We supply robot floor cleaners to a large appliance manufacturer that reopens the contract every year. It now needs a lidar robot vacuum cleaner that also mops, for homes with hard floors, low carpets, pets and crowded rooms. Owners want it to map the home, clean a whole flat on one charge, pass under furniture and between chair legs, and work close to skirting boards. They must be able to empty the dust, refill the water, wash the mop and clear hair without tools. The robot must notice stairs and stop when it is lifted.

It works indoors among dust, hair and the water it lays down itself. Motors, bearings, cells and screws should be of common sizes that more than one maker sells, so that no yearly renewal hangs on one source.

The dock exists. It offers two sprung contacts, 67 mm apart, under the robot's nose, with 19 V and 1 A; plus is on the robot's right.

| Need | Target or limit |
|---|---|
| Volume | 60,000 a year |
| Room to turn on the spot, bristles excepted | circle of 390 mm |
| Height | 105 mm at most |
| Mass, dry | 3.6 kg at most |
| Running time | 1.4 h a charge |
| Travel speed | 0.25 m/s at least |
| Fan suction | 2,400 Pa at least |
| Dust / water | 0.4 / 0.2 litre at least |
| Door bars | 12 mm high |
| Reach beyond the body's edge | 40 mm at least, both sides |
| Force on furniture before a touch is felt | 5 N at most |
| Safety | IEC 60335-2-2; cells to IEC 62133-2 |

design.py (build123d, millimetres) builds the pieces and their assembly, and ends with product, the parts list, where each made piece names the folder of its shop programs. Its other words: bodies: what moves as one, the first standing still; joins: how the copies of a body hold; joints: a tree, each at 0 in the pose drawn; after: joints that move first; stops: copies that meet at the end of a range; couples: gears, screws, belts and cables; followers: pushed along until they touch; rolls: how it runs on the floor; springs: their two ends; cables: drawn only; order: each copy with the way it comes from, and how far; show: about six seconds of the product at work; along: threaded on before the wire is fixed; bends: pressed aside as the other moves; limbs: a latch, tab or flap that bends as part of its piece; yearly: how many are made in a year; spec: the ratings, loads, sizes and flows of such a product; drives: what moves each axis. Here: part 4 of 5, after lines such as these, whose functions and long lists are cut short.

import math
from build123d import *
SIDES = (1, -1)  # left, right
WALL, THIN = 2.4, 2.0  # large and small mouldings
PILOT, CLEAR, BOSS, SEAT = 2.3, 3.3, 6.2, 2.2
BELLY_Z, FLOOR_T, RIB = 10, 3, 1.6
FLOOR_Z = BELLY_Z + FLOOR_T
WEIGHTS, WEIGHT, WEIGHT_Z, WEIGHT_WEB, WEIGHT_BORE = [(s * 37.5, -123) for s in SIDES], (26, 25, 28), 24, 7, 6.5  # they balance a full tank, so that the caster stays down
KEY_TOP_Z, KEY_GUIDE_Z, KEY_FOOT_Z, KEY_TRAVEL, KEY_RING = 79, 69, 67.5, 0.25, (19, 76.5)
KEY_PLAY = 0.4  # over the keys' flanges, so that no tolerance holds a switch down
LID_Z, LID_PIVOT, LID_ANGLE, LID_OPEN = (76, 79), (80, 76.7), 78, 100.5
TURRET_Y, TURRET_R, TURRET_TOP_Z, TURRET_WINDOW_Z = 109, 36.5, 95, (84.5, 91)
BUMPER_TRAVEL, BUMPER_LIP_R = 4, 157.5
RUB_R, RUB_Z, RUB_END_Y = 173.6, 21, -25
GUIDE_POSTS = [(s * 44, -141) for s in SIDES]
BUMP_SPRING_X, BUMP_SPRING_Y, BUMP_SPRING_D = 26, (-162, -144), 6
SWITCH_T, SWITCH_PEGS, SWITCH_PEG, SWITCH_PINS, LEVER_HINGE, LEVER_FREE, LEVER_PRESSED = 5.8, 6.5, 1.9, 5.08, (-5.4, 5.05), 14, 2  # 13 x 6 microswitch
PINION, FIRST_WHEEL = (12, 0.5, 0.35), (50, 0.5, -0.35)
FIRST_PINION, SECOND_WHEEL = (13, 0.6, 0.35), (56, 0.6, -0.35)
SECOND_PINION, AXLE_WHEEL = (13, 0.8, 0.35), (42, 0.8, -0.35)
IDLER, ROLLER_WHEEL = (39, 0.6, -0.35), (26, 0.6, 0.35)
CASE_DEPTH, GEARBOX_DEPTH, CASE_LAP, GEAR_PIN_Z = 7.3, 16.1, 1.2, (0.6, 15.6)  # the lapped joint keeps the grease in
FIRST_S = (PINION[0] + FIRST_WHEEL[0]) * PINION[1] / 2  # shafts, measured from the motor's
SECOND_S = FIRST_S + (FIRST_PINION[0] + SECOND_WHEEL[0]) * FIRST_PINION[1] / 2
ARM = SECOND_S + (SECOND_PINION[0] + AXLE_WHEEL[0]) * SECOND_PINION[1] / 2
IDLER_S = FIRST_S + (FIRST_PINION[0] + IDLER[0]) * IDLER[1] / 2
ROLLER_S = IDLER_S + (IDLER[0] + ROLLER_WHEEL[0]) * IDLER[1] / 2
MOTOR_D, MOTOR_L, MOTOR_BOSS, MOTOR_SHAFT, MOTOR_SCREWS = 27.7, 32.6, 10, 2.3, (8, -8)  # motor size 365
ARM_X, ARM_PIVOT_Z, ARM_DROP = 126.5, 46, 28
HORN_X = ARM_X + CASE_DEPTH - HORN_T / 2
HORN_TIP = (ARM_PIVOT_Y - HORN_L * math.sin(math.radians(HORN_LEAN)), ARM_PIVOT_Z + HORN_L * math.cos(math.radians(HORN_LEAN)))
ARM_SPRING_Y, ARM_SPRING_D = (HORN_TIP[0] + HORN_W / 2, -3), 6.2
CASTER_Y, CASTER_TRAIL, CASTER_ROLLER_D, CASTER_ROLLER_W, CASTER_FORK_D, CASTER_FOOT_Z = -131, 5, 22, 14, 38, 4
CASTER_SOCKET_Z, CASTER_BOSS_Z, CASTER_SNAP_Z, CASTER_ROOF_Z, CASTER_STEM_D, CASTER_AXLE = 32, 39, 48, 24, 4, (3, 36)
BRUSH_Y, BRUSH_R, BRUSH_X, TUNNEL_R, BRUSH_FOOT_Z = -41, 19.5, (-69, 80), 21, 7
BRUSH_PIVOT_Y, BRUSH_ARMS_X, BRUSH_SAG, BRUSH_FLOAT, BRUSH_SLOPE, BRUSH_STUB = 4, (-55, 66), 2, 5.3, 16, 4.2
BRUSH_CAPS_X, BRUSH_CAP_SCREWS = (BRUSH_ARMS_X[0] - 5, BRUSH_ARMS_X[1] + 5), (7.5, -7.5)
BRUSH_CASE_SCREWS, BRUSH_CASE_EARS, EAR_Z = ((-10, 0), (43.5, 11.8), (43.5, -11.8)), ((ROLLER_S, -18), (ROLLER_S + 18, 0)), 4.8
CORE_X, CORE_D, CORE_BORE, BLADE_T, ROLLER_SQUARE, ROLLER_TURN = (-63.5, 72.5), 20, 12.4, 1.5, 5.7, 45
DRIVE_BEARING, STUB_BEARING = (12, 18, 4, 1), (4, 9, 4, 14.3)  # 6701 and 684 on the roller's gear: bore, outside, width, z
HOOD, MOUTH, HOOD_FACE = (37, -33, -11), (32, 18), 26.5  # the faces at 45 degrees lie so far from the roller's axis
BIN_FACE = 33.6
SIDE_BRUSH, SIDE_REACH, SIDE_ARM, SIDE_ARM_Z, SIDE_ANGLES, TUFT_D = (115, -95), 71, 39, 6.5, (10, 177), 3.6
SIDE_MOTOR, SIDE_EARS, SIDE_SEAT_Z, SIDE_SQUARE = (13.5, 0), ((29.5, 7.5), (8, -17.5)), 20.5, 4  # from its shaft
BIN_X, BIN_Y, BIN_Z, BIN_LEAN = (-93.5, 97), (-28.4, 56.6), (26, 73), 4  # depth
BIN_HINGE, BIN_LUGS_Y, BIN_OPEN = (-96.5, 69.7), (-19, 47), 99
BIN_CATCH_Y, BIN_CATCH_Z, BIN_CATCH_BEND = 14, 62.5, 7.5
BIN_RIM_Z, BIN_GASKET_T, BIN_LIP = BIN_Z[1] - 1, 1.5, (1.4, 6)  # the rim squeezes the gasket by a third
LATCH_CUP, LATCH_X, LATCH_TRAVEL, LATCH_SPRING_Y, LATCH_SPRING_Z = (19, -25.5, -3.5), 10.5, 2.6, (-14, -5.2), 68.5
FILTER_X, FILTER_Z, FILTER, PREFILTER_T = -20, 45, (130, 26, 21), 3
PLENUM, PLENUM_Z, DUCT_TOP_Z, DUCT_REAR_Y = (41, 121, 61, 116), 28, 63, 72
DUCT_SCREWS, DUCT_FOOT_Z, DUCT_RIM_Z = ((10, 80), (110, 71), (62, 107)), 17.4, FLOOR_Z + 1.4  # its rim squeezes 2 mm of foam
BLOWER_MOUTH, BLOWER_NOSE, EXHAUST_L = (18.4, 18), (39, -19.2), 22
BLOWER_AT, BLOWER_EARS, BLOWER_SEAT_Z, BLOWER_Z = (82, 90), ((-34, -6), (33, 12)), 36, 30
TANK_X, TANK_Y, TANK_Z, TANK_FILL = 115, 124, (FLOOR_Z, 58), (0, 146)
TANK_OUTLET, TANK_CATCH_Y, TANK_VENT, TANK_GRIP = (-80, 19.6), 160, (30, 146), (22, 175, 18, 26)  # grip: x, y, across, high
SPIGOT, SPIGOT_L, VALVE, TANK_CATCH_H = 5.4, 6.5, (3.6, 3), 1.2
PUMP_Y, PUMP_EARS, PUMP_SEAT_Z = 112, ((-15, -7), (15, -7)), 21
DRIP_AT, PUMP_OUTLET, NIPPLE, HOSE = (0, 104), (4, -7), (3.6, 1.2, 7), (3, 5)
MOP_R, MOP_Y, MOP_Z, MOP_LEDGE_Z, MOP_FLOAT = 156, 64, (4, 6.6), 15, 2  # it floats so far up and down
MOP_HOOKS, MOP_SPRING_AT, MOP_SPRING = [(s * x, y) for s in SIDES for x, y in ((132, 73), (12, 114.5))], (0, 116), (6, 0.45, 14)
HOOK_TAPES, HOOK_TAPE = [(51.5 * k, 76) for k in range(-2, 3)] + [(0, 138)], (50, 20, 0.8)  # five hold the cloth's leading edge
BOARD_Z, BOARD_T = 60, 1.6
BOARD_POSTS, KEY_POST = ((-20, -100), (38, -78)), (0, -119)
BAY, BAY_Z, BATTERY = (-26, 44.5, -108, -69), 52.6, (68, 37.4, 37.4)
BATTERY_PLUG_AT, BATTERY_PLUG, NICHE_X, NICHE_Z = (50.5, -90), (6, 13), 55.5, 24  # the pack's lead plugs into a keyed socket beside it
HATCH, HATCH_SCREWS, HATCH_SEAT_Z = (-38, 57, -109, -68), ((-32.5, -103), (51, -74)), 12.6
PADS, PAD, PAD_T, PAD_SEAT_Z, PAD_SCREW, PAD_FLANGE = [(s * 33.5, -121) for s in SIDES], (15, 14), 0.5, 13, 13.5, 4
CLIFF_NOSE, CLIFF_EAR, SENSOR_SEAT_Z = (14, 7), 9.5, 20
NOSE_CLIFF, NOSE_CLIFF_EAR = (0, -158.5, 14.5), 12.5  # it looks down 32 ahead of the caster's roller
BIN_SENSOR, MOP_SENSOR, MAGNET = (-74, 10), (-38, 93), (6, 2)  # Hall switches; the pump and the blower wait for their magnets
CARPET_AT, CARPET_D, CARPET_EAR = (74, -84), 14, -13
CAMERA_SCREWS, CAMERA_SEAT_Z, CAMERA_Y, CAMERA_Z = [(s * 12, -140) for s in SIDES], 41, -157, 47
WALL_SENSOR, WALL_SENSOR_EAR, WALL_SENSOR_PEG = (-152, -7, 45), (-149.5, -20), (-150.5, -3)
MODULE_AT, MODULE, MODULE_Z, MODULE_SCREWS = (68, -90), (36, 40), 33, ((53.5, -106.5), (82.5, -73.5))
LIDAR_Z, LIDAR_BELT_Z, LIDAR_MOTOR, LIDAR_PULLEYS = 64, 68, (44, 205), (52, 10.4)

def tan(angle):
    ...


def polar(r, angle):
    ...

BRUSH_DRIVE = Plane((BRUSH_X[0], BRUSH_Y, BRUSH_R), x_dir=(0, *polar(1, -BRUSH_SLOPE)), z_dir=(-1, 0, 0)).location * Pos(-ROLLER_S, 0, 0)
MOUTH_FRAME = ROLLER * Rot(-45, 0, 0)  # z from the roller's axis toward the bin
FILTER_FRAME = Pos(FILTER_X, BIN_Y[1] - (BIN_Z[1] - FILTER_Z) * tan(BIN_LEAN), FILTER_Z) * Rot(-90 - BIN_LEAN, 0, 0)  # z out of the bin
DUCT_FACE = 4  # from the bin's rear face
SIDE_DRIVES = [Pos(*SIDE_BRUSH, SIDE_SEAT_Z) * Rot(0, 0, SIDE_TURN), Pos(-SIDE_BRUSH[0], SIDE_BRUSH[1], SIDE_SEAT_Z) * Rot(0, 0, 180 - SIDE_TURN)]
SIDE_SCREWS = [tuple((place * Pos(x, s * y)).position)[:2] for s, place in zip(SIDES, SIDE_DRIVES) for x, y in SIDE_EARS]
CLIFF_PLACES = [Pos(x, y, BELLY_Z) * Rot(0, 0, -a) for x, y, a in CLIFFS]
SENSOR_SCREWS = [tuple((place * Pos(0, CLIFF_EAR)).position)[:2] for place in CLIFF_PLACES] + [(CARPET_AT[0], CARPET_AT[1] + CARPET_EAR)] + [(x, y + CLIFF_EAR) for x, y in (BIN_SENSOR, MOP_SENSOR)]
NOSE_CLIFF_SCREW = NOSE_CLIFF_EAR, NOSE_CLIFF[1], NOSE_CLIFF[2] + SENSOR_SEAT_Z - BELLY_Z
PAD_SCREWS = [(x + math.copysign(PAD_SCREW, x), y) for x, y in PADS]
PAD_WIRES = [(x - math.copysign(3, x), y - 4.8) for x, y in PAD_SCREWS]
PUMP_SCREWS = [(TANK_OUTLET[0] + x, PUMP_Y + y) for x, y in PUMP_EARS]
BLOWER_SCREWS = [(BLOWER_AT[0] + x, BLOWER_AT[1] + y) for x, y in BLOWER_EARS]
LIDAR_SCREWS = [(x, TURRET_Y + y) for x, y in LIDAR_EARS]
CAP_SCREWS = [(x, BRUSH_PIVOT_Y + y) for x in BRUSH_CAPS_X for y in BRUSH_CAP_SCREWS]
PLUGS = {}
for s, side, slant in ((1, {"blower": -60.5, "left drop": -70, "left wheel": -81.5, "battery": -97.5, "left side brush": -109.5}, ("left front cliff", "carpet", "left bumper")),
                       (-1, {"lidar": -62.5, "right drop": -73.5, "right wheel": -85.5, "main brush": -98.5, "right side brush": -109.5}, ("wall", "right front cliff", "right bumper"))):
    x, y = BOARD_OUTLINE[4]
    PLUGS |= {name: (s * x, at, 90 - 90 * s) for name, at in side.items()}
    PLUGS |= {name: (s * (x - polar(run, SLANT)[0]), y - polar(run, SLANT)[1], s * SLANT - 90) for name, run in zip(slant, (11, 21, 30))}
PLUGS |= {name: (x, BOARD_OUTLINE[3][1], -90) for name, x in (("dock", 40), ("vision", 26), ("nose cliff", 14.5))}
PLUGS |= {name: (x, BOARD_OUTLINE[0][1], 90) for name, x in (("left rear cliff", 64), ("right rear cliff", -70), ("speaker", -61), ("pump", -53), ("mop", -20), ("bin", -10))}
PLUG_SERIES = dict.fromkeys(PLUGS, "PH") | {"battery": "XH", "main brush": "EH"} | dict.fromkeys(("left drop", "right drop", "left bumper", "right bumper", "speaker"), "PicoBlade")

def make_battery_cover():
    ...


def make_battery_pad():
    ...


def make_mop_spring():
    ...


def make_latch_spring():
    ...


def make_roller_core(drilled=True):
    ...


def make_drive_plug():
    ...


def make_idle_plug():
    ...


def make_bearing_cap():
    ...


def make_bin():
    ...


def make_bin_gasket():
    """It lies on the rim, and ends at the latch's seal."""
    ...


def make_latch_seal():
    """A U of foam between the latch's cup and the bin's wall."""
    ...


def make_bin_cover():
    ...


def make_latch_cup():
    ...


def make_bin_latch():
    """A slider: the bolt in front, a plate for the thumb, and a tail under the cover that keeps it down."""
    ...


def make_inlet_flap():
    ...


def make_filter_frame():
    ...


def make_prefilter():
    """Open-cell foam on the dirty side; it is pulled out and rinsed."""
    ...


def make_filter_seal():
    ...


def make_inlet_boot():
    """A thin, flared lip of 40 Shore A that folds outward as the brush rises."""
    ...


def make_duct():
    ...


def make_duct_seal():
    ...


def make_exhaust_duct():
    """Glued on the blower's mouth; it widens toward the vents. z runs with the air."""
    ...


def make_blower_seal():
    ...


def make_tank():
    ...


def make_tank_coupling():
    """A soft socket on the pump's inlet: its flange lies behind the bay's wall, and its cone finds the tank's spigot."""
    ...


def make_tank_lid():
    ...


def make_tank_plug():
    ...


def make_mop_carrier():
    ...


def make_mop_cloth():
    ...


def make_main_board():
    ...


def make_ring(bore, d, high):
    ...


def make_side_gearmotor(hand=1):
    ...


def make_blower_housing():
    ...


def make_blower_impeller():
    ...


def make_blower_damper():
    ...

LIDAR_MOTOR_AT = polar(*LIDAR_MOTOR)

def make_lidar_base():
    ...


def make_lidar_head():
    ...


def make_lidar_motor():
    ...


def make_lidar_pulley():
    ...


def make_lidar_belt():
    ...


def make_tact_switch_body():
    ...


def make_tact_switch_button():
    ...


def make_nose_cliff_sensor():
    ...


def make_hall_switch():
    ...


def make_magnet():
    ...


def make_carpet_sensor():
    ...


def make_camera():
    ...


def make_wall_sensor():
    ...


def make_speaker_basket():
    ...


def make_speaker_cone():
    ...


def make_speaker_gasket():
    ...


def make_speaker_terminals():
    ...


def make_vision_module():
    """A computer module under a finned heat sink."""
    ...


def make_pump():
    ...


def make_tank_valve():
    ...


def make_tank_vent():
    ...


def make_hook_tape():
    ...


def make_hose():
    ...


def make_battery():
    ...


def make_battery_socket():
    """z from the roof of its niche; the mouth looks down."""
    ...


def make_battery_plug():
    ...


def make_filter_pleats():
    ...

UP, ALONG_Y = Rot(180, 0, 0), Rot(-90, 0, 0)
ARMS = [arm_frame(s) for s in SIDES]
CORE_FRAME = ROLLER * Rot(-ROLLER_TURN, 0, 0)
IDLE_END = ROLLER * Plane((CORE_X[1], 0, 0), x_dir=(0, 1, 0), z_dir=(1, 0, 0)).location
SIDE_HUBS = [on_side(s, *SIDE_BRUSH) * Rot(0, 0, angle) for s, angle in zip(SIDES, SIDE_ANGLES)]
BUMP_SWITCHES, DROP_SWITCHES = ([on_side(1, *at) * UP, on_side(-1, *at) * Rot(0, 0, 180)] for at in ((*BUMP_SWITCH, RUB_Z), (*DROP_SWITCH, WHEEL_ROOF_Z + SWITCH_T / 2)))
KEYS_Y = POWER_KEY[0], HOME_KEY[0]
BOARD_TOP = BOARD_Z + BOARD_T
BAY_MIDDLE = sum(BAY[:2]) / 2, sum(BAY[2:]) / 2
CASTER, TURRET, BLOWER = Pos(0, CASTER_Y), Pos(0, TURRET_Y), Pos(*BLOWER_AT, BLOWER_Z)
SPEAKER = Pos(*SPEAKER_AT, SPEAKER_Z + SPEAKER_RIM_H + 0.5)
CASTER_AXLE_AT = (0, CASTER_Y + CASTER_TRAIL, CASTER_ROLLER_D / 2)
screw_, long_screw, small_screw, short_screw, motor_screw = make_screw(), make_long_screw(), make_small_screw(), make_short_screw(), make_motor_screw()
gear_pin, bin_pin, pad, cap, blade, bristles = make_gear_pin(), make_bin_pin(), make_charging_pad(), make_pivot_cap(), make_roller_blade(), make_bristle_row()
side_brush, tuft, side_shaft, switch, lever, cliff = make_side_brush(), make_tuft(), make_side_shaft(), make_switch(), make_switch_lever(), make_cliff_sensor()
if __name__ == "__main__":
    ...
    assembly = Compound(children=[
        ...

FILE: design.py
        BRUSH_DRIVE * Pos(ROLLER_S, 0, DRIVE_BEARING[3]) * make_ring(15, 18, 4),  # Drive bearing outer ring-1
        BRUSH_DRIVE * Pos(ROLLER_S, 0, STUB_BEARING[3]) * make_ring(4, 5.6, 4),  # Stub bearing inner ring-1
        BRUSH_DRIVE * Pos(ROLLER_S, 0, STUB_BEARING[3]) * make_ring(5.7, 9, 4),  # Stub bearing outer ring-1
        *[BRUSH_DRIVE * Pos(x, y, CASE_DEPTH) * screw_ for x, y in BRUSH_CASE_EARS],  # Brush drive screw
        CORE_FRAME * make_roller_core(),  # Roller core-1
        BRUSH_DRIVE * Pos(ROLLER_S, 0, BRUSH_X[0] - CORE_X[0]) * make_drive_plug(),  # Drive plug-1
        IDLE_END * make_idle_plug(),  # Idle plug-1
        IDLE_END * Pos(0, 0, 4) * make_ring(4, 5.6, 4),  # Roller bearing inner ring-1
        IDLE_END * Pos(0, 0, 4) * make_ring(5.7, 9, 4),  # Roller bearing outer ring-1
        IDLE_END * make_bearing_cap(),  # Bearing cap-1
        *[CORE_FRAME * Rot(s * 90, 0, 0) * blade for s in SIDES],  # Roller blade
        *[CORE_FRAME * Plane((sum(CORE_X) / 2, 0, 0), x_dir=(0, s, 0), z_dir=(1, 0, 0)).location * bristles for s in SIDES],  # Roller bristles
        MOUTH_FRAME * Pos(0, 0, HOOD_FACE) * make_inlet_boot(),  # Inlet boot-1
        *[Pos(x, BRUSH_PIVOT_Y, BRUSH_R) * cap for x in BRUSH_CAPS_X],  # Pivot cap
        *[Pos(x, y, BRUSH_R + SEAT) * screw_ for x, y in CAP_SCREWS],  # Pivot cap screw
        SIDE_DRIVES[0] * make_side_gearmotor(1),  # Left side gearmotor-1
        SIDE_DRIVES[1] * make_side_gearmotor(-1),  # Right side gearmotor-1
        SIDE_HUBS[0] * Pos(0, 0, SIDE_SEAT_Z) * side_shaft,  # Left side shaft-1
        SIDE_HUBS[1] * Pos(0, 0, SIDE_SEAT_Z) * side_shaft,  # Right side shaft-1
        *[Pos(x, y, SIDE_SEAT_Z + SEAT) * screw_ for x, y in SIDE_SCREWS],  # Gearmotor screw
        *[place * side_brush for place in SIDE_HUBS],  # Side brush
        *[place * Rot(0, 0, 120 * k) * tuft for place in SIDE_HUBS for k in range(3)],  # Side brush bristles
        Pos() * make_bin(),  # Dust bin-1
        Pos() * make_bin_cover(),  # Bin cover-1
        Pos() * make_latch_cup(),  # Latch cup-1
        Pos() * make_bin_latch(),  # Bin latch-1
        Pos(0, LATCH_SPRING_Y[0], LATCH_SPRING_Z) * ALONG_Y * make_latch_spring(),  # Latch spring-1
        *[Pos(BIN_HINGE[0], y - 4 * s, BIN_HINGE[1]) * Rot(-90 * s, 0, 0) * bin_pin for s, y in zip(SIDES, BIN_LUGS_Y)],  # Bin pin
        Pos(0, 0, BIN_Z[1] - BIN_GASKET_T) * make_bin_gasket(),  # Bin gasket-1
        Pos(0, LATCH_CUP[1] + 0.1) * Rot(90, 0, 0) * make_latch_seal(),  # Latch seal-1
        Pos(*BIN_SENSOR, BIN_Z[0] + THIN) * make_magnet(),  # Bin magnet-1
        MOUTH_FRAME * Pos(0, -THIN, BIN_FACE + THIN) * make_inlet_flap(),  # Inlet flap-1
        FILTER_FRAME * make_filter_frame(),  # Filter frame-1
        FILTER_FRAME * make_filter_pleats(),  # Filter pleats-1
        FILTER_FRAME * Pos(0, 0, -FILTER[2]) * make_prefilter(),  # Prefilter-1
        FILTER_FRAME * Pos(0, 0, DUCT_FACE - 4) * make_filter_seal(),  # Filter seal-1
        Pos() * make_duct(),  # Duct-1
        Pos(0, 0, DUCT_RIM_Z - 2) * make_duct_seal(),  # Duct seal-1
        *[Pos(x, y, DUCT_FOOT_Z - SEAT) * UP * screw_ for x, y in DUCT_SCREWS],  # Duct screw
        Pos(*BLOWER_AT, PLENUM_Z) * make_blower_seal(),  # Blower seal-1
        BLOWER * make_blower_housing(),  # Blower housing-1
        BLOWER * make_blower_impeller(),  # Blower impeller-1
        BLOWER * Plane((*BLOWER_NOSE, BLOWER_MOUTH[1] / 2), x_dir=(0, 1, 0), z_dir=(1, 0, 0)).location * make_exhaust_duct(),  # Exhaust duct-1
        *[Pos(x, y, BLOWER_SEAT_Z) * make_blower_damper() for x, y in BLOWER_SCREWS],  # Blower damper
        *[Pos(x, y, BLOWER_SEAT_Z) * make_ring(3.1, 4, 5) for x, y in BLOWER_SCREWS],  # Damper sleeve
        *[Pos(x, y, BLOWER_SEAT_Z + 5) * long_screw for x, y in BLOWER_SCREWS],  # Blower screw
        TURRET * make_lidar_base(),  # Lidar base-1
        TURRET * make_lidar_head(),  # Lidar head-1
        TURRET * Pos(*LIDAR_MOTOR_AT) * make_lidar_motor(),  # Lidar motor-1
        TURRET * Pos(*LIDAR_MOTOR_AT) * make_lidar_pulley(),  # Lidar pulley-1
        TURRET * Pos(0, 0, LIDAR_BELT_Z) * Rot(0, 0, LIDAR_MOTOR[1]) * make_lidar_belt(),  # Lidar belt-1
        *[Pos(x, y, LIDAR_Z - SEAT) * UP * screw_ for x, y in LIDAR_SCREWS],  # Lidar screw
        Pos() * make_tank(),  # Water tank-1
        Pos() * make_tank_lid(),  # Tank lid-1
        Pos(*TANK_FILL, TANK_Z[1] - THIN) * make_tank_plug(),  # Tank plug-1
        Pos(TANK_OUTLET[0], TANK_Y - SPIGOT_L, TANK_OUTLET[1]) * ALONG_Y * make_tank_valve(),  # Tank valve-1
        Pos(*TANK_VENT, TANK_Z[1] - 0.4) * make_tank_vent(),  # Tank vent-1
        Pos(TANK_OUTLET[0], PUMP_Y) * make_pump(),  # Water pump-1
        Pos(TANK_OUTLET[0], PUMP_Y, TANK_OUTLET[1]) * ALONG_Y * make_tank_coupling(),  # Tank coupling-1
        Pos() * make_hose(),  # Water hose-1
        *[Pos(x, y, PUMP_SEAT_Z + SEAT) * screw_ for x, y in PUMP_SCREWS],  # Pump screw
        Pos() * make_mop_carrier(),  # Mop carrier-1
        *[Pos(x, y, MOP_Z[0]) * make_hook_tape() for x, y in HOOK_TAPES],  # Hook tape
        Pos() * make_mop_cloth(),  # Mop cloth-1
        Pos(*MOP_SPRING_AT, MOP_Z[1]) * make_mop_spring(),  # Mop spring-1
        Pos(*MOP_SENSOR, MOP_Z[1] - 0.8) * make_magnet(),  # Mop magnet-1
        Pos(0, 0, BOARD_Z) * make_main_board(),  # Main board-1
        *[Pos(x, y, BOARD_TOP) * short_screw for x, y in BOARD_POSTS],  # Board screw
        *[Pos(0, y, BOARD_TOP) * make_tact_switch_body() for y in KEYS_Y],  # Key switch
        *[Pos(0, y, BOARD_TOP) * make_tact_switch_button() for y in KEYS_Y],  # Key plunger
        Pos(*BAY_MIDDLE, FLOOR_Z) * make_battery(),  # Battery-1
        Pos(*BAY_MIDDLE, BAY_Z - 3) * make_battery_pad(),  # Battery pad-1

        Pos(*BATTERY_PLUG_AT, NICHE_Z) * make_battery_socket(),  # Battery socket-1
        Pos(*BATTERY_PLUG_AT, NICHE_Z) * make_battery_plug(),  # Battery plug-1
        Pos() * make_battery_cover(),  # Battery cover-1
        *[Pos(x, y, HATCH_SEAT_Z) * UP * screw_ for x, y in HATCH_SCREWS],  # Battery cover screw
        *[Pos(x, y, BELLY_Z) * Rot(0, 0, 90 - 90 * s) * pad for s, (x, y) in zip(SIDES, PADS)],  # Charging pad
        *[Pos(x, y, PAD_SEAT_Z) * UP * short_screw for x, y in PAD_SCREWS],  # Pad screw
        *[place * cliff for place in CLIFF_PLACES],  # Cliff sensor
        Pos(NOSE_CLIFF) * make_nose_cliff_sensor(),  # Nose cliff sensor-1
        Pos(NOSE_CLIFF_SCREW) * Pos(0, 0, SEAT) * screw_,  # Nose sensor screw-1
        *[Pos(x, y, BELLY_Z) * make_hall_switch() for x, y in (BIN_SENSOR, MOP_SENSOR)],  # Hall switch
        Pos(*CARPET_AT, BELLY_Z) * make_carpet_sensor(),  # Carpet sensor-1
        Pos() * make_wall_sensor(),  # Wall sensor-1
        *[Pos(x, y, SENSOR_SEAT_Z + SEAT) * screw_ for x, y in SENSOR_SCREWS],  # Sensor screw
        Pos(*WALL_SENSOR_EAR, WALL_SENSOR[2] + SEAT) * screw_,  # Wall sensor screw-1
        Pos() * make_camera(),  # Camera-1
        *[Pos(x, y, CAMERA_SEAT_Z + SEAT) * screw_ for x, y in CAMERA_SCREWS],  # Camera screw
        SPEAKER * make_speaker_basket(),  # Speaker basket-1
        SPEAKER * make_speaker_cone(),  # Speaker cone-1
        SPEAKER * make_speaker_gasket(),  # Speaker gasket-1
        SPEAKER * make_speaker_terminals(),  # Speaker terminals-1
        Pos(*MODULE_AT, MODULE_Z) * make_vision_module(),  # Vision module-1
        *[Pos(x, y, MODULE_Z + SEAT) * screw_ for x, y in MODULE_SCREWS],  # Module screw
    ])


def made(name, material, finish, **more):
    return {name: {"folder": name.lower().replace(" ", "_"), "material": material, "finish": finish, **more}}


def bought(name, what, material, finish, grams, **more):
    return {name: {"bought": what, "material": material, "finish": finish, "grams": grams, **more}}


def copies(name, count, first=1):
    return [f"{name}-{k}" for k in range(first, first + count)]


def rings(name, n=1):
    return [f"{name} bearing {ring} ring-{n}" for ring in ("inner", "outer")]


def put(names, way, travel, **more):
    return {"put": [names] if isinstance(names, str) else names, "from": list(way), "travel": travel, **more}


def hinge(name, on, at, axis, **more):
    return {"name": name, "type": "hinge", "on": on, "moves": name, "at": list(at), "axis": list(axis), **more}


def slide(name, on, at, axis, travel, **more):
    return {"name": name, "type": "slide", "on": on, "moves": name, "at": list(at), "axis": list(axis), "range": [0, travel], **more}


def mesh(follows, drive, small, large, between):
    return {"follows": follows, "drive": drive, "ratio": -large[0] / small[0], "between": between}


def stop(joint, at, *between):
    return {"joint": joint, "at": at, "between": list(between)}


X, Y, Z, DOWN = (1, 0, 0), (0, 1, 0), (0, 0, 1), (0, 0, -1)
HANDS = list(zip((1, 2), SIDES, ("left", "right")))
SHELL, GLOSS, BLACK, SMOKED, NATURAL, COPPER = "#4c4c4e plastic", "#232324 plastic", "black plastic", "#606062 plastic", "white plastic", "copper"
POM = "acetal (POM)"
WHEEL_MOTOR = "brushed DC motor 365 with knurled shaft and Hall encoder, 14.4 V, 4800 rpm at 6 mN m, 1.6 A stalled"
BRUSH_MOTOR = "brushed DC motor 365 with knurled shaft, 14.4 V, 10000 rpm at 9 mN m, 4 A stalled"
GEARMOTOR = "geared DC motor 320 for side brushes, 14.4 V, 50:1, 150 rpm, 0.04 N m, %s hand"
BLOWER_UNIT = "brushless DC motor with centrifugal blower, 14.4 V 22 W, 18000 rpm, 2700 Pa, with driver, speed output and sleeved rubber dampers"
LIDAR_UNIT = "triangulating lidar scanner module 5 V 1.5 W, 300 rpm, with belt motor and angle encoder"
LEVER_SWITCH = "subminiature microswitch with long lever, 13 x 6, 3 A"
SPEAKER_UNIT, SPEAKER_PARTS = "small loudspeaker 28 x 5, 8 ohm, 0.5 W", ("basket", "cone", "gasket", "terminals")
HINGE_UNIT = "miniature friction torque hinge with rolled leaf and hardened 2.4 shaft with two flats, 0.15 N m"
DRIVE_BALL_BEARING = "sealed ball bearing 6701-2RS, 12 x 18 x 4"
KEY_SWITCH = "tactile switch 6 x 6 x 5, surface mount, 1.6 N"
MOTOR_THREADS = [{"male": False, "d": 2.5, "pitch": 0.45, "from": [0, y, 0], "to": [0, y, -4]} for y in MOTOR_SCREWS]
TAPPED = ("Deck", "Rear wall", "Panel", "Guide", "Hub", "Wheel housing", "Brush drive", "Pivot cap", "Gearmotor", "Duct", "Lidar", "Pump", "Battery cover", "Sensor", "Nose sensor", "Wall sensor", "Camera", "Module")

PIECES = {
    **made("Chassis", "ABS", GLOSS), **made("Rear wall", "ABS", "#3c3c3e plastic"), **made("Deck", "ABS", SHELL), **made("Rear panel", "ABS", "#3c3c3e plastic"), **made("Lid", "PC-ABS", GLOSS),
    **made("Turret guard", "ABS", GLOSS), **made("Trim ring", "ABS", COPPER), **made("Power key", "ABS", SHELL), **made("Home key", "ABS", SHELL), **made("Key ring", "ABS", COPPER),
    **made("Cleaning tool", "PA6", SHELL), **made("Port flap", "TPE", SHELL), **made("Key retainer", "ABS", NATURAL), **made("Bumper", "ABS", "#303032 plastic"), **made("Bumper strip", "ABS", "#303032 plastic"), **made("Window", "PC", "#141416 plastic"),
    **made("Bumper spring", "spring steel", "steel"), **made("Suspension spring", "spring steel", "steel"), **made("Latch spring", "spring steel", "steel"), **made("Mop spring", "stainless steel 304", "stainless steel"), **made("Counterweight", "sintered steel", "blackened steel"),
    **made("Left arm case", "ABS", BLACK), **made("Right arm case", "ABS", BLACK), **made("Arm cover", POM, BLACK), **made("Left wheel housing", "ABS", BLACK), **made("Right wheel housing", "ABS", BLACK),
    **made("Motor pinion", POM, NATURAL), **made("First gear", "PA6", NATURAL), **made("Second gear", POM, NATURAL), **made("Axle gear", "PA6", NATURAL), **made("Idler gear", POM, NATURAL), **made("Roller gear", "PA6", NATURAL),
    **made("Wheel hub", "ABS", BLACK), **made("Tyre", "TPE", "dark grey rubber"), **made("Caster fork", POM, BLACK), **made("Caster roller", "PA6", NATURAL), **made("Caster stem", "cold-heading steel C10C", "zinc steel"),
    **made("Brush frame", "ABS", BLACK), **made("Brush guard", "ABS", BLACK), **made("Brush gear case", POM, BLACK), **made("Brush gear cover", POM, BLACK), **made("Pivot cap", POM, BLACK),
    **made("Roller core", "ABS", "grey plastic"), **made("Drive plug", "ABS", "grey plastic"), **made("Idle plug", "ABS", "grey plastic"), **made("Bearing cap", POM, "grey plastic"), **made("Roller blade", "rubber NR", "grey rubber"),
    **made("Inlet boot", "rubber NR", "black rubber", flexible=True), **made("Guard lip", "rubber NR", "black rubber"), **made("Side brush", "TPU", BLACK), **made("Dust bin", "PC", SMOKED), **made("Bin cover", "PC", SMOKED), **made("Latch cup", "PC", SMOKED), **made("Bin latch", POM, SHELL),
    **made("Bin gasket", "foam", "dark grey foam"), **made("Latch seal", "foam", "dark grey foam"), **made("Prefilter", "foam", "black foam"),
    **made("Inlet flap", "rubber EPDM", "black rubber"), **made("Filter frame", "TPU", "grey plastic"), **made("Filter seal", "foam", "dark grey foam"), **made("Duct", "ABS", BLACK), **made("Exhaust duct", "ABS", BLACK), **made("Blower seal", "foam", "dark grey foam"), **made("Duct seal", "foam", "dark grey foam"),
    **made("Water tank", "ABS", "#303032 plastic"), **made("Tank lid", "ABS", "#303032 plastic"), **made("Tank plug", "silicone", "grey rubber"), **made("Tank coupling", "silicone", "grey rubber"), **made("Mop carrier", "ABS", BLACK), **made("Mop cloth", "fabric", "light grey fabric"),
    **made("Main board", "FR4", "green"), **made("Battery pad", "foam", "dark grey foam"), **made("Battery cover", "ABS", GLOSS), **made("Charging pad", "brass C260", "nickel"),
    **{f"{name} screw": {"bought": "TAPPING 2.9x9.5"} for name in TAPPED}, **{f"{name} screw": {"bought": "TAPPING 2.9x13"} for name in ("Front deck", "Blower", "Weight")},
    **{f"{name} screw": {"bought": "TAPPING 2.2x9.5"} for name in ("Bumper", "Gearbox")}, **{f"{name} screw": {"bought": "TAPPING 2.2x6.5"} for name in ("Pad", "Board", "Retainer")},
    "Motor screw": {"bought": "ISO7045 M2.5x5"},  # with a locking patch
    "Caster axle": {"bought": "ISO2338 3x36"}, "Caster washer": {"bought": "ISO7089 M4"}, "Bin magnet": {"bought": "MAGNET 6x2"}, "Mop magnet": {"bought": "MAGNET 6x2"},
    **{f"{name} bearing {ring} ring": {"bought": f"BEARING {size}"} for name, size in (("Wheel", 688), ("Roller", 684), ("Stub", 684)) for ring in ("inner", "outer")},
    **bought("Drive bearing inner ring", DRIVE_BALL_BEARING, "bearing steel 100Cr6", "steel", 1.4), **bought("Drive bearing outer ring", DRIVE_BALL_BEARING, "bearing steel 100Cr6", "steel", 1.7),
    **bought("Gear pin", "ground steel pin 2 x 15, knurled at one end", "steel", "steel", 0.37),  # pins and teeth are greased for life
    **bought("Hinge shaft", HINGE_UNIT, "stainless steel 420", "stainless steel", 1.1), **bought("Hinge leaf", HINGE_UNIT, "spring steel", "blackened steel", 0.5),
    **bought("Bin pin", "steel hinge pin 2 x 8, knurled at one end", "stainless steel 303", "stainless steel", 0.2), **bought("Guide washer", "large washer ISO 7093 M3", "steel", "zinc steel", 0.35),
    **bought("Bumper switch", LEVER_SWITCH, "pbt", BLACK, 0.5), **bought("Bumper switch lever", LEVER_SWITCH, "stainless steel 301", "stainless steel", 0.15),
    **bought("Drop switch", LEVER_SWITCH, "pbt", BLACK, 0.5), **bought("Drop switch lever", LEVER_SWITCH, "stainless steel 301", "stainless steel", 0.15),
    **bought("Key switch", KEY_SWITCH, "pa6", BLACK, 0.25), **bought("Key plunger", KEY_SWITCH, "pom", "grey plastic", 0.034),
    **bought("Wheel motor", WHEEL_MOTOR, "steel", "zinc steel", 62, threads=MOTOR_THREADS), **bought("Wheel motor shaft", WHEEL_MOTOR, "steel", "steel", 3), **bought("Wheel encoder", WHEEL_MOTOR, "FR4", "green", 2),
    **bought("Brush motor", BRUSH_MOTOR, "steel", "zinc steel", 64, threads=MOTOR_THREADS), **bought("Brush motor shaft", BRUSH_MOTOR, "steel", "steel", 1.3),
    **bought("Left side gearmotor", GEARMOTOR % "left", "steel", "zinc steel", 44), **bought("Left side shaft", GEARMOTOR % "left", "pom", NATURAL, 1),
    **bought("Right side gearmotor", GEARMOTOR % "right", "steel", "zinc steel", 44), **bought("Right side shaft", GEARMOTOR % "right", "pom", NATURAL, 1),
    **bought("Side brush bristles", "straight tuft of nylon bristles 3.6 x 42", "nylon bristles", "#3c3c3e plastic", 0.3, flexible=True),
    **bought("Roller bristles", "row of 24 nylon tufts 2.4 x 13, each with its wire staple", "nylon bristles", "light grey plastic", 3, flexible=True),
    **bought("Filter pleats", "pleated HEPA filter paper, 127 x 23 x 17", "paper", "white", 7),
    **bought("Blower housing", BLOWER_UNIT, "pbt", BLACK, 68), **bought("Blower impeller", BLOWER_UNIT, "pbt", "grey plastic", 14), **bought("Blower damper", BLOWER_UNIT, "rubber", "black rubber", 0.3), **bought("Damper sleeve", BLOWER_UNIT, "steel", "zinc steel", 0.2),
    **bought("Lidar base", LIDAR_UNIT, "PC-ABS", BLACK, 80), **bought("Lidar head", LIDAR_UNIT, "PC-ABS", "dark grey plastic", 75), **bought("Lidar motor", LIDAR_UNIT, "steel", "zinc steel", 22),
    **bought("Lidar pulley", LIDAR_UNIT, "pom", NATURAL, 1), **bought("Lidar belt", LIDAR_UNIT, "rubber", "black rubber", 0.7, flexible=True),
    **bought("Water pump", "micro diaphragm pump 5 V 0.8 W", "pom", "grey plastic", 18),
    **bought("Tank valve", "silicone slit valve 3.6 x 3, opens at 20 mbar", "silicone", "white rubber", 0.03), **bought("Tank vent", "self-adhesive vent disc of water-repellent polyester mesh, 8 across", "PET", "white", 0.02),
    **bought("Hook tape", "self-adhesive hook tape 20 wide, 50 long", "nylon", BLACK, 0.4),
    **bought("Water hose", "silicone tube 3 x 5, 120 long", "silicone", "white rubber", 1.7, tube=HOSE[1]),
    **bought("Battery", "lithium-ion battery pack, four 18650 cells, 14.4 V 3.3 Ah, with protection board, thermistor and lead", "lithium-ion cells", "blue plastic", 220),
    **bought("Battery socket", "keyed five-way panel socket, 2 mm pitch, 6 A on doubled pins", "pbt", NATURAL, 0.9), **bought("Battery plug", "keyed five-way plug, 2 mm pitch, 6 A on doubled pins", "pbt", NATURAL, 0.5),
    **bought("Nose cliff sensor", "infrared reflex cliff sensor 3.3 V, with side ear", "PC", BLACK, 2.5), **bought("Hall switch", "Hall switch sensor module 3.3 V, switches at 3 mT", "PC", BLACK, 1.5),
    **bought("Cliff sensor", "infrared reflex cliff sensor 3.3 V", "PC", BLACK, 2.5), **bought("Carpet sensor", "ultrasonic carpet sensor 3.3 V", "PC", BLACK, 4),
    **bought("Wall sensor", "infrared wall sensor 3.3 V", "PC", BLACK, 3), **bought("Camera", "two-lens obstacle camera module with dock receivers, 5 V 1 W", "PC", BLACK, 16),
    **bought("Speaker basket", SPEAKER_UNIT, "zinc steel", "zinc steel", 5.2), **bought("Speaker cone", SPEAKER_UNIT, "paper or polyester film", "black", 0.16, flexible=True),
    **bought("Speaker gasket", SPEAKER_UNIT, "grey board", "grey", 0.08), **bought("Speaker terminals", SPEAKER_UNIT, "epoxy board with solder pads", "green", 0.03),
    **bought("Vision module", "computer module for mapping and object recognition, with heat sink, 5 V 2 W", "aluminium", "black anodised aluminium", 32),
}

BRUSH_BEARINGS = {"Roller": ("Idle plug-1", "Bearing cap-1"), "Drive": ("Roller gear-1", "Brush gear case-1"), "Stub": ("Roller gear-1", "Brush gear cover-1")}
BODIES = {
    "frame": ["Chassis-1"], "lid": ["Lid-1", *copies("Hinge shaft", 2)],
    "mop": ["Mop carrier-1", "Mop cloth-1", "Mop magnet-1", "Mop spring-1", *copies("Hook tape", len(HOOK_TAPES))],
    "bumper": ["Bumper-1", "Bumper strip-1", "Window-1", *copies("Bumper screw", 4)],
    "power key": ["Power key-1", "Key plunger-1"], "home key": ["Home key-1", "Key ring-1", "Key plunger-2"],
    "caster": ["Caster fork-1", "Caster axle-1"], "caster roller": ["Caster roller-1"],
    "brush frame": ["Brush frame-1", "Brush guard-1", "Guard lip-1", "Brush gear case-1", "Brush gear cover-1", "Brush motor-1", "Bearing cap-1", "Inlet boot-1", *[f"{name} bearing outer ring-1" for name in BRUSH_BEARINGS],
                    *copies("Motor screw", 2, 5), *copies("Gear pin", 2, 5), *copies("Gearbox screw", 3, 7), *copies("Brush drive screw", 2)],
    "main brush": ["Roller core-1", "Roller gear-1", "Drive plug-1", "Idle plug-1", *[f"{name} bearing inner ring-1" for name in BRUSH_BEARINGS], *copies("Roller blade", 2), *copies("Roller bristles", 2)],
    "brush idler": ["Idler gear-1"], "brush first gear": ["First gear-3"], "brush rotor": ["Brush motor shaft-1", "Motor pinion-3"],
    "blower": ["Blower impeller-1"], "lidar": ["Lidar head-1"], "lidar rotor": ["Lidar pulley-1"],
    "bin": ["Dust bin-1", "Inlet flap-1", "Filter frame-1", "Filter pleats-1", "Prefilter-1", "Bin magnet-1", *copies("Bin pin", 2)],
    "bin cover": ["Bin cover-1", "Latch cup-1", "Latch spring-1", "Bin gasket-1", "Latch seal-1"], "bin latch": ["Bin latch-1"],
}
JOINS = [
    ["Window-1", "Bumper-1", "glue"], ["Trim ring-1", "Rear panel-1", "glue"], ["Key ring-1", "Home key-1", "glue"], ["Cleaning tool-1", "Deck-1", "snap"], ["Port flap-1", "Deck-1", "press"],
    *[["Lid-1", shaft, "overmould"] for shaft in copies("Hinge shaft", 2)], ["Power key-1", "Key plunger-1", "rests"], ["Home key-1", "Key plunger-2", "rests"],
    ["Caster axle-1", "Caster fork-1", "press"], ["Caster stem-1", "Chassis-1", "snap"], ["Brush guard-1", "Brush frame-1", "snap"], ["Guard lip-1", "Brush guard-1", "glue"], ["Inlet boot-1", "Brush frame-1", "glue"],
    ["Motor pinion-3", "Brush motor shaft-1", "press"], *[[pin, "Brush gear case-1", "press"] for pin in copies("Gear pin", 2, 5)],
    ["Drive plug-1", "Roller core-1", "glue"], ["Idle plug-1", "Roller core-1", "glue"], *[[f"{name} bearing {ring} ring-1", seat, "press"] for name, seats in BRUSH_BEARINGS.items() for ring, seat in zip(("inner", "outer"), seats)],
    *[[row, "Roller core-1", "glue"] for row in copies("Roller blade", 2)], *[[row, "Roller core-1", "press"] for row in copies("Roller bristles", 2)],
    ["Bin gasket-1", "Bin cover-1", "glue"], ["Latch seal-1", "Latch cup-1", "glue"], ["Prefilter-1", "Filter frame-1", "press"], ["Bin magnet-1", "Dust bin-1", "glue"], ["Mop magnet-1", "Mop carrier-1", "glue"],
    ["Latch cup-1", "Bin cover-1", "weld"], *[[pin, "Dust bin-1", "press"] for pin in copies("Bin pin", 2)],
    ["Inlet flap-1", "Dust bin-1", "glue"],  # along its top edge only; the suction lifts the rest
    ["Filter frame-1", "Dust bin-1", "press"], ["Filter pleats-1", "Filter frame-1", "glue"], ["Filter seal-1", "Duct-1", "glue"], ["Blower seal-1", "Duct-1", "glue"], ["Duct seal-1", "Duct-1", "glue"],
    ["Tank lid-1", "Water tank-1", "weld"], ["Tank plug-1", "Tank lid-1", "press"], ["Tank valve-1", "Water tank-1", "press"], ["Tank vent-1", "Tank lid-1", "glue"], ["Water tank-1", "Chassis-1", "snap"], ["Tank coupling-1", "Water pump-1", "press"],
    ["Water hose-1", "Water pump-1", "press"], ["Water hose-1", "Chassis-1", "press"], ["Mop spring-1", "Mop carrier-1", "press"], *[[tape, "Mop carrier-1", "glue"] for tape in copies("Hook tape", len(HOOK_TAPES))],
    ["Battery pad-1", "Chassis-1", "glue"], ["Battery socket-1", "Chassis-1", "glue"], ["Battery plug-1", "Battery socket-1", "press"], ["Speaker basket-1", "Chassis-1", "glue"], ["Exhaust duct-1", "Blower housing-1", "glue"], *[[key, "Main board-1", "solder"] for key in copies("Key switch", 2)],
    *[["Mop cloth-1", tape, "glue"] for tape in copies("Hook tape", len(HOOK_TAPES))],
]
BRUSH_SHAFTS = [tuple((BRUSH_DRIVE * Pos(x, 0)).position) for x in (0, FIRST_S, IDLER_S, ROLLER_S)]
BIN_FREE = {"bin latch": LATCH_TRAVEL, "lid": LID_OPEN - LID_ANGLE}
BIN_OUT = BIN_FREE | {"bin": 55}
JOINTS = [
    hinge("lid", "frame", (0, *LID_PIVOT), (-1, 0, 0), range=[-LID_ANGLE - 0.2, LID_OPEN - LID_ANGLE], holds_by=["Hinge shaft-1", "Hinge leaf-1"]),
    slide("mop", "frame", (*MOP_SPRING_AT, MOP_Z[1]), Z, MOP_FLOAT, range=[-MOP_FLOAT, MOP_FLOAT], lifted=True),  # the floor holds it in mid-travel; it is pulled off by hand
    slide("bumper", "frame", (0, GUIDE_POSTS[0][1], RUB_Z), Y, BUMPER_TRAVEL),  # struck at one side, it also rocks about the far post, by 1.3 degrees
    # Each key only rests on its switch's plunger, which stays down when the key rises through its play
    *[slide(key, "frame", (0, y, KEY_TOP_Z), DOWN, KEY_TRAVEL, range=[-KEY_PLAY, KEY_TRAVEL], holds_by=[f"Key plunger-{n}", f"Key switch-{n}"]) for n, key, y in zip((1, 2), ("power key", "home key"), KEYS_Y)],
    hinge("caster", "frame", (0, CASTER_Y, CASTER_SOCKET_Z), Z), hinge("caster roller", "caster", CASTER_AXLE_AT, X),
    hinge("brush frame", "frame", (0, BRUSH_PIVOT_Y, BRUSH_R), (-1, 0, 0), range=[-BRUSH_SAG, BRUSH_FLOAT], holds_by="load", lifted=True),  # it rides on the floor
    *[hinge(name, "brush frame", at, X) for name, at in zip(("brush rotor", "brush first gear", "brush idler", "main brush"), BRUSH_SHAFTS)],
    hinge("blower", "frame", (*BLOWER_AT, BLOWER_Z), Z), hinge("lidar", "frame", (0, TURRET_Y, LIDAR_Z), Z),
    hinge("lidar rotor", "frame", (LIDAR_MOTOR_AT[0], TURRET_Y + LIDAR_MOTOR_AT[1], LIDAR_Z), Z),
    slide("bin", "frame", (0, sum(BIN_Y) / 2, BIN_Z[0]), Z, BIN_OUT["bin"], comes_out=True, holds_by="hand", after=BIN_FREE),
    hinge("bin cover", "bin", (BIN_HINGE[0], sum(BIN_LUGS_Y) / 2, BIN_HINGE[1]), (0, -1, 0), range=[0, BIN_OPEN], holds_by="hand", after=BIN_OUT | {"cover catch": BIN_CATCH_BEND}),
    slide("bin latch", "bin cover", (0, LATCH_SPRING_Y[0], LATCH_SPRING_Z), Y, LATCH_TRAVEL),
]
STOPS = [
    stop("lid", -LID_ANGLE - 0.2, "Lid-1", "Deck-1"), stop("lid", LID_OPEN - LID_ANGLE, "Lid-1", "Deck-1"),
    stop("bumper", 0, "Bumper strip-1", "Chassis-1"), stop("bumper", BUMPER_TRAVEL, "Bumper strip-1", "Chassis-1"),
    stop("mop", -MOP_FLOAT, "mop hook 1", "Chassis-1"), stop("mop", MOP_FLOAT, "Mop carrier-1", "Chassis-1"),
    stop("brush frame", -BRUSH_SAG, "Brush frame-1", "Chassis-1"), stop("brush frame", BRUSH_FLOAT, "Brush frame-1", "Chassis-1"),
    stop("bin", 0, "Dust bin-1", "Chassis-1"), stop("bin cover", 0, "Bin gasket-1", "Dust bin-1"), stop("bin cover", BIN_OPEN, "Bin cover-1", "Dust bin-1"),
    stop("bin latch", 0, "Bin latch-1", "Latch cup-1"), stop("bin latch", LATCH_TRAVEL, "Bin latch-1", "Latch cup-1"),
    *[s for n, key in ((1, "power"), (2, "home")) for s in (stop(f"{key} key", -KEY_PLAY, f"{key.title()} key-1", "Deck-1"), stop(f"{key} key", KEY_TRAVEL, f"Key plunger-{n}", f"Key switch-{n}"))],
]
COUPLES = [
    mesh("brush idler", "main brush", IDLER, ROLLER_WHEEL, ["Idler gear-1", "Roller gear-1"]),
    mesh("brush first gear", "brush idler", FIRST_PINION, IDLER, ["First gear-3", "Idler gear-1"]),
    mesh("brush rotor", "brush first gear", PINION, FIRST_WHEEL, ["Motor pinion-3", "First gear-3"]),
    {"follows": "lidar rotor", "drive": "lidar", "between": ["Lidar pulley-1", "Lidar head-1"], "belt": "Lidar belt-1"},
]
DRIVES = [
    {"joint": "main brush", "by": ["Brush motor-1", "Brush motor shaft-1"], "rated": 0.06, "peak": 0.3, "speed": 7200},
    {"joint": "blower", "by": ["Blower housing-1", "Blower impeller-1"], "rated": 0.008, "peak": 0.012, "speed": 108000},
    {"joint": "lidar", "by": ["Lidar motor-1", "Lidar pulley-1"], "rated": 0.003, "peak": 0.012, "speed": 1800},
]
SPRINGS = [{"copy": "Latch spring-1", "from": ["bin latch", [0, LATCH_SPRING_Y[0], LATCH_SPRING_Z]], "to": ["bin cover", [0, LATCH_SPRING_Y[1], LATCH_SPRING_Z]]},
           {"copy": "Mop spring-1", "from": ["mop", [*MOP_SPRING_AT, MOP_Z[1]]], "to": ["frame", [*MOP_SPRING_AT, MOP_Z[1] + MOP_SPRING[2]]]}]
FOLLOWERS, WHEEL_GROUPS = [], []


def gearbox_steps(n, case, motor, out, gears, cover):
    """The steps that the three gearboxes share; out points from the motor to the cover."""
    inward = [-v for v in out]
    return [{"put": [case]}, put(copies("Gear pin", 2, 2 * n - 1), out, 20), put(motor, inward, 40), put(copies("Motor screw", 2, 2 * n - 1), out, 20),
            put(f"Motor pinion-{n}", out, 20), *[put(part, out, 30) for part in gears], put(cover, out, 20), put(copies("Gearbox screw", 3, 3 * n - 2), out, 20)]


for n, s, hand in HANDS:
    case, housing, out, inward = f"{hand.title()} arm case-1", f"{hand.title()} wheel housing-1", (s, 0, 0), (-s, 0, 0)
    bearing = rings("Wheel", n)
    BODIES |= {
        f"{hand} arm": [case, f"Arm cover-{n}", f"Wheel motor-{n}", f"Wheel encoder-{n}", bearing[1], *copies("Motor screw", 2, 2 * n - 1), *copies("Gear pin", 2, 2 * n - 1), *copies("Gearbox screw", 3, 3 * n - 2)],
        f"{hand} wheel": [f"Axle gear-{n}", bearing[0], f"Wheel hub-{n}", f"Tyre-{n}", f"Hub screw-{n}"],
        f"{hand} second gear": [f"Second gear-{n}"], f"{hand} first gear": [f"First gear-{n}"], f"{hand} rotor": [f"Wheel motor shaft-{n}", f"Motor pinion-{n}"],
        f"{hand} side brush": [f"{hand.title()} side shaft-1", f"Side brush-{n}", *copies("Side brush bristles", 3, 3 * n - 2)],
        f"{hand} bumper lever": [f"Bumper switch lever-{n}"], f"{hand} drop lever": [f"Drop switch lever-{n}"],
    }
    JOINS += [[f"Motor pinion-{n}", f"Wheel motor shaft-{n}", "press"], [bearing[1], case, "press"], [bearing[0], f"Axle gear-{n}", "press"], [f"Tyre-{n}", f"Wheel hub-{n}", "overmould"],
              *[[pin, case, "press"] for pin in copies("Gear pin", 2, 2 * n - 1)], [f"Drop switch-{n}", housing, "glue"], [f"Bumper switch-{n}", "Chassis-1", "glue"],
              [f"Side brush-{n}", f"{hand.title()} side shaft-1", "snap"], *[[f"Side brush-{n}", tuft, "overmould"] for tuft in copies("Side brush bristles", 3, 3 * n - 2)]]
    shafts = [tuple((ARMS[n - 1] * Pos(x, 0)).position) for x in (0, FIRST_S, SECOND_S, ARM)]
    JOINTS += [hinge(f"{hand} arm", "frame", shafts[0], (-1, 0, 0), range=[0, ARM_DROP], lifted=True),
               *[hinge(f"{hand} {name}", f"{hand} arm", at, X) for name, at in zip(("rotor", "first gear", "second gear", "wheel"), shafts)],
               hinge(f"{hand} side brush", "frame", (s * SIDE_BRUSH[0], SIDE_BRUSH[1], SIDE_SEAT_Z), (0, 0, -s))]
    for name, place, cam in (("bumper", BUMP_SWITCHES[n - 1], "Bumper strip-1"), ("drop", DROP_SWITCHES[n - 1], case)):
        JOINTS.append(hinge(f"{hand} {name} lever", "frame", (place * Pos(*LEVER_HINGE)).position, place.z_axis.direction, range=[LEVER_PRESSED - LEVER_FREE, 0]))
        FOLLOWERS.append({"joint": f"{hand} {name} lever", "between": [f"{name.title()} switch lever-{n}", cam], "toward": 1})
    STOPS += [stop(f"{hand} arm", angle, case, housing) for angle in (0, ARM_DROP)]
    COUPLES += [mesh(f"{hand} second gear", f"{hand} wheel", SECOND_PINION, AXLE_WHEEL, [f"Second gear-{n}", f"Axle gear-{n}"]),
                mesh(f"{hand} first gear", f"{hand} second gear", FIRST_PINION, SECOND_WHEEL, [f"First gear-{n}", f"Second gear-{n}"]),
                mesh(f"{hand} rotor", f"{hand} first gear", PINION, FIRST_WHEEL, [f"Motor pinion-{n}", f"First gear-{n}"])]
    DRIVES += [{"joint": f"{hand} wheel", "by": [f"Wheel motor-{n}", f"Wheel motor shaft-{n}"], "rated": 0.25, "peak": 1.0, "speed": 490},
               {"joint": f"{hand} side brush", "by": [f"{hand.title()} side gearmotor-1", f"{hand.title()} side shaft-1"], "rated": 0.04, "peak": 0.15, "speed": 900}]
    SPRINGS += [{"copy": f"Suspension spring-{n}", "from": [f"{hand} arm", [s * HORN_X, ARM_SPRING_Y[0], HORN_TIP[1]]], "to": ["frame", [s * HORN_X, ARM_SPRING_Y[1], HORN_TIP[1]]]},
                {"copy": f"Bumper spring-{n}", "from": ["bumper", [s * BUMP_SPRING_X, BUMP_SPRING_Y[0], RUB_Z]], "to": ["frame", [s * BUMP_SPRING_X, BUMP_SPRING_Y[1], RUB_Z]]}]
    motor = [f"Wheel motor-{n}", f"Wheel motor shaft-{n}", f"Wheel encoder-{n}"]
    WHEEL_GROUPS += [
        {"group": f"{hand} wheel", "steps": [{"put": [f"Wheel hub-{n}"]}, {"put": [f"Tyre-{n}"], "in_place": "poured"}]},
        {"group": f"{hand} wheel module", "steps": [*gearbox_steps(n, case, motor, out, [bearing, f"Axle gear-{n}", f"First gear-{n}", f"Second gear-{n}"], f"Arm cover-{n}"),
                                                    put(f"@{hand} wheel", inward, 30), put(f"Hub screw-{n}", inward, 25)]},
        {"group": f"{hand} side brush", "steps": [{"put": copies("Side brush bristles", 3, 3 * n - 2)}, {"put": [f"Side brush-{n}"], "in_place": "poured"}]},
    ]

TO_BIN, FROM_FILTER = tuple(MOUTH_FRAME.z_axis.direction), tuple(FILTER_FRAME.z_axis.direction)
ORDER = [
    *WHEEL_GROUPS,
    {"group": "caster", "steps": [{"put": ["Caster fork-1"]}, put("Caster stem-1", DOWN, 40), put("Caster roller-1", DOWN, 25), put("Caster axle-1", X, 40), put("Caster washer-1", Z, 20)]},
    {"group": "roller", "steps": [{"put": ["Roller core-1"]}, put("Drive plug-1", (-1, 0, 0), 15), put("Idle plug-1", X, 15),
                                  *[put(f"Roller {row}-{n}", way.direction * s, 15) for n, s, _ in HANDS for row, way in (("blade", CORE_FRAME.z_axis), ("bristles", CORE_FRAME.y_axis))],  # the tufts go in one by one
                                  put(rings("Roller"), X, 10), put("Bearing cap-1", X, 10)]},
    {"group": "brush drive", "steps": gearbox_steps(3, "Brush gear case-1", ["Brush motor-1", "Brush motor shaft-1"], (-1, 0, 0),
                                                     [rings("Drive"), "First gear-3", "Roller gear-1", "Idler gear-1", rings("Stub")], "Brush gear cover-1")},
    {"group": "brush unit", "steps": [{"put": ["Brush frame-1"]}, put("Inlet boot-1", TO_BIN, 15), put("@roller", DOWN, 45), put("@brush drive", (-1, 0, 0), 50), put(copies("Brush drive screw", 2), (-1, 0, 0), 25)]},
    {"group": "bin cover", "steps": [{"put": ["Latch cup-1"]}, put("Bin latch-1", Z, 15), put("Latch spring-1", X, 8, path=[[6, 0, 0], [0, 0, 12]]), put("Bin cover-1", Z, 15),
                                     put("Bin gasket-1", DOWN, 20), put("Latch seal-1", (0, -1, 0), 10)]},
    {"group": "filter", "steps": [{"put": ["Filter frame-1"]}, *[put(name, [-v for v in FROM_FILTER], 25) for name in ("Filter pleats-1", "Prefilter-1")]]},
    {"group": "bin", "steps": [{"put": ["Dust bin-1"]}, put(["Inlet flap-1", "Bin magnet-1"], Z, 50), put("@filter", FROM_FILTER, 25), put("@bin cover", Z, 20), put("Bin pin-1", (0, -1, 0), 20), put("Bin pin-2", Y, 20)]},
    {"group": "tank", "steps": [{"put": ["Water tank-1"]}, put("Tank lid-1", Z, 10), put(["Tank plug-1", "Tank vent-1"], Z, 10), put("Tank valve-1", (0, -1, 0), 10)]},
    {"group": "duct", "steps": [{"put": ["Duct-1"]}, put("Filter seal-1", [-v for v in FROM_FILTER], 10), put("Blower seal-1", Z, 15), put("Duct seal-1", DOWN, 10),
                                put(["Blower housing-1", "Blower impeller-1", *copies("Blower damper", 2), *copies("Damper sleeve", 2)], Z, 40), put(copies("Blower screw", 2), Z, 30), put("Exhaust duct-1", X, 10)]},
    {"group": "board", "steps": [{"put": ["Main board-1"]}, *[put([f"Key switch-{n}", f"Key plunger-{n}"], Z, 10) for n in (1, 2)]]},
    {"group": "bumper", "steps": [{"put": ["Bumper-1"]}, put("Window-1", Y, 30)]},
    {"group": "home key", "steps": [{"put": ["Home key-1"]}, put("Key ring-1", Z, 10)]},
    {"group": "lid", "steps": [{"put": copies("Hinge shaft", 2) + copies("Hinge leaf", 2)}, put("Lid-1", Z, 10)]},
    {"group": "rear panel", "steps": [{"put": ["Rear panel-1"]}, put("Trim ring-1", Z, 10), put("@lid", DOWN, 20, turn={"at": [0, *LID_PIVOT], "axis": list(X), "angle": LID_ANGLE})]},
    {"group": "deck", "steps": [{"put": ["@bin"]}, put("Deck-1", DOWN, 55, aside={"Bin latch-1": [0, LATCH_TRAVEL, 0]}), put("Turret guard-1", Z, 25), put("@rear panel", Z, 30), put(copies("Panel screw", 4), DOWN, 20),
                                put(["Lidar base-1", "Lidar head-1", "Lidar motor-1", "Lidar pulley-1", "Lidar belt-1"], DOWN, 50), put(copies("Lidar screw", 3), DOWN, 20),
                                put("@home key", DOWN, 20), put("Power key-1", DOWN, 20), put("Key retainer-1", DOWN, 20), put(copies("Retainer screw", 2), DOWN, 20), put("Port flap-1", Z, 10)]},
    {"put": ["Chassis-1"]},
    put("@caster", DOWN, 45), put("Battery socket-1", DOWN, 25),
    put(copies("Charging pad", 2), DOWN, 15), put(copies("Pad screw", 2), DOWN, 20),
    put([*copies("Cliff sensor", 4), *copies("Hall switch", 2), "Carpet sensor-1", "Wall sensor-1"], Z, 55), put([*copies("Sensor screw", 7), "Wall sensor screw-1"], Z, 50),
    put([f"Speaker {part}-1" for part in SPEAKER_PARTS], Z, 55),
    *[put([f"Bumper switch-{n}", f"Bumper switch lever-{n}"], Z, 50) for n in (1, 2)],
    *[put([f"{hand} side gearmotor-1", f"{hand} side shaft-1"], Z, 60) for hand in ("Left", "Right")], put(copies("Gearmotor screw", 4), Z, 50),
    put("@brush unit", Z, 60), put(copies("Pivot cap", 2), Z, 50), put(copies("Pivot cap screw", 4), Z, 50),
    put("Bumper strip-1", Z, 70), put(copies("Bumper spring", 2), Z, 50), put(copies("Guide washer", 2), Z, 50), put(copies("Guide screw", 2), Z, 50),
    put(["Nose cliff sensor-1", *copies("Counterweight", 2)], Z, 55), put(["Nose sensor screw-1", *copies("Weight screw", 2)], Z, 50),
    *[put(f"@{hand} wheel module", Z, 70) for hand in ("left", "right")], put(["Left wheel housing-1", "Right wheel housing-1"], Z, 35), put(copies("Wheel housing screw", 4), Z, 35),
    put(copies("Suspension spring", 2), Z, 15), *[put([f"Drop switch-{n}", f"Drop switch lever-{n}"], Z, 15) for n in (1, 2)],
    put("@duct", Z, 60), put(copies("Duct screw", 3), DOWN, 20),
    {"group": "pump", "steps": [{"put": ["Water pump-1"]}, put("Tank coupling-1", Y, 10)]}, put("@pump", Z, 55), put(copies("Pump screw", 2), Z, 50), put("Water hose-1", Z, 50),
    put(["Camera-1", "Vision module-1"], Z, 35), put([*copies("Camera screw", 2), *copies("Module screw", 2)], Z, 35),
    put("@board", Z, 20), put(copies("Board screw", 2), Z, 20),
    put("Rear wall-1", Z, 60), put(copies("Rear wall screw", 4), DOWN, 65),
    put("@deck", Z, 60), put([*copies("Deck screw", 4), *copies("Front deck screw", 2)], DOWN, 65),
    put("@bumper", (0, -1, 0), 180), put(copies("Bumper screw", 4), DOWN, 65),
    put("Battery pad-1", DOWN, 50), put("Battery-1", DOWN, 50), put("Battery plug-1", DOWN, 20), put("Battery cover-1", DOWN, 15), put(copies("Battery cover screw", 2), DOWN, 20),
    {"group": "guard", "steps": [{"put": ["Brush guard-1"]}, put("Guard lip-1", Z, 25)]}, put("@guard", DOWN, 25), put("@left side brush", DOWN, 15), put("@right side brush", DOWN, 15),
    {"group": "mop", "steps": [{"put": ["Mop carrier-1"]}, put(["Mop spring-1", "Mop magnet-1"], Z, 20), put(copies("Hook tape", len(HOOK_TAPES)), DOWN, 10), put("Mop cloth-1", DOWN, 10)]},
    put("@tank", Y, 60), put("@mop", DOWN, 20),
    put("Cleaning tool-1", Z, 10),
]

def cable(d, bend, corners, finish, ends_on="frame"):
    """Straight runs, bent round each corner."""
    points = [Vector(p) for p in corners]
    ways = [(b - a).normalized() for a, b in zip(points, points[1:])]
    through = [(points[0], ways[0])]
    for p, a, b in zip(points[1:], ways, ways[1:]):
        reach = bend * tan(a.get_angle(b) / 2)
        through += [(p - a * reach, a), (p + b * reach, b)]
    through.append((points[-1], ways[-1]))
    fixed = len(through) - (1 if ends_on == "frame" else 3)
    return {"d": d, "finish": finish, "through": [["frame" if k < fixed else ends_on, [round(v, 2) for v in p], [round(v, 3) for v in way]] for k, (p, way) in enumerate(through)]}


def strands(width, *corners, ends=None, ends_on="frame", colours=("red", "black")):
    """A red and a black strand side by side; they part toward their own ends, if they have any."""
    points = [Vector(p) for p in corners]
    ways = [(b - a).normalized() for a, b in zip(points, points[1:])]
    sides = [ways[0].cross(Vector(Z)).normalized() * (width / 4 + 0.02)]
    for a, b in zip(ways, ways[1:]):
        sides.append(sides[-1].rotate(Axis((0, 0, 0), a.cross(b)), a.get_angle(b)))
    shifts = [sides[0], *[(a + b) / 2 for a, b in zip(sides, sides[1:])], sides[-1]]
    paths = [[p + shift * s for p, shift in zip(points, shifts)] for s in SIDES]
    if ends:
        paths = [[*path[:-1], end] for path, end in zip(paths, sorted(map(Vector, ends), key=lambda p: -p.dot(sides[-1])))]
    return [cable(width / 2, 2.9 * width, path, f"{colour} rubber", ends_on) for path, colour in zip(paths, colours)]


def socket_exit(socket, out, aside=0):
    x, y, facing = PLUGS[socket]
    mouth = Vector(x, y, BOARD_TOP + (1.8 if PLUG_SERIES[socket] == "PicoBlade" else 2.4)) + polar(aside, facing + 90)
    return mouth - polar(3, facing), mouth + polar(out, facing)


def lead(socket, width, out, *corners, **more):
    return strands(width, *socket_exit(socket, out), *corners, **more)


def drop_onto(x, y, z, high=13):
    return (x, y, z + high), (x, y, z)


def dock_wire(s, z):
    """Down past the counterweight, and under it to the pad."""
    (x, y), low = PAD_WIRES[0], WEIGHT_Z - 2.5
    return (s * DOCK_DROP_X, y, z), (s * DOCK_DROP_X, y, low), (s * x, y, low), (s * x, y, PAD_SEAT_Z + PAD_T)


PAIR, LOOM, SENSOR_TOP = 2.2, 2.6, BELLY_Z + 14  # across two or three wires, and four to six
FINE_PAIR = 2  # across two AWG 28 wires, for the PicoBlade crimps
MODULE_SOCKETS = [Vector(MODULE_AT[0] + x, MODULE_AT[1] - MODULE[1] / 2, MODULE_Z + 3.7) for x in (-1, 10)]
DOCK_DROP_X = WEIGHTS[0][0] + WEIGHT[0] / 2 + 2.7
BRUSH_TABS = [(BRUSH_DRIVE * Pos(s * 9.5, 0, -MOTOR_L - 2)).position + (0, 0, 1.4) for s in SIDES]
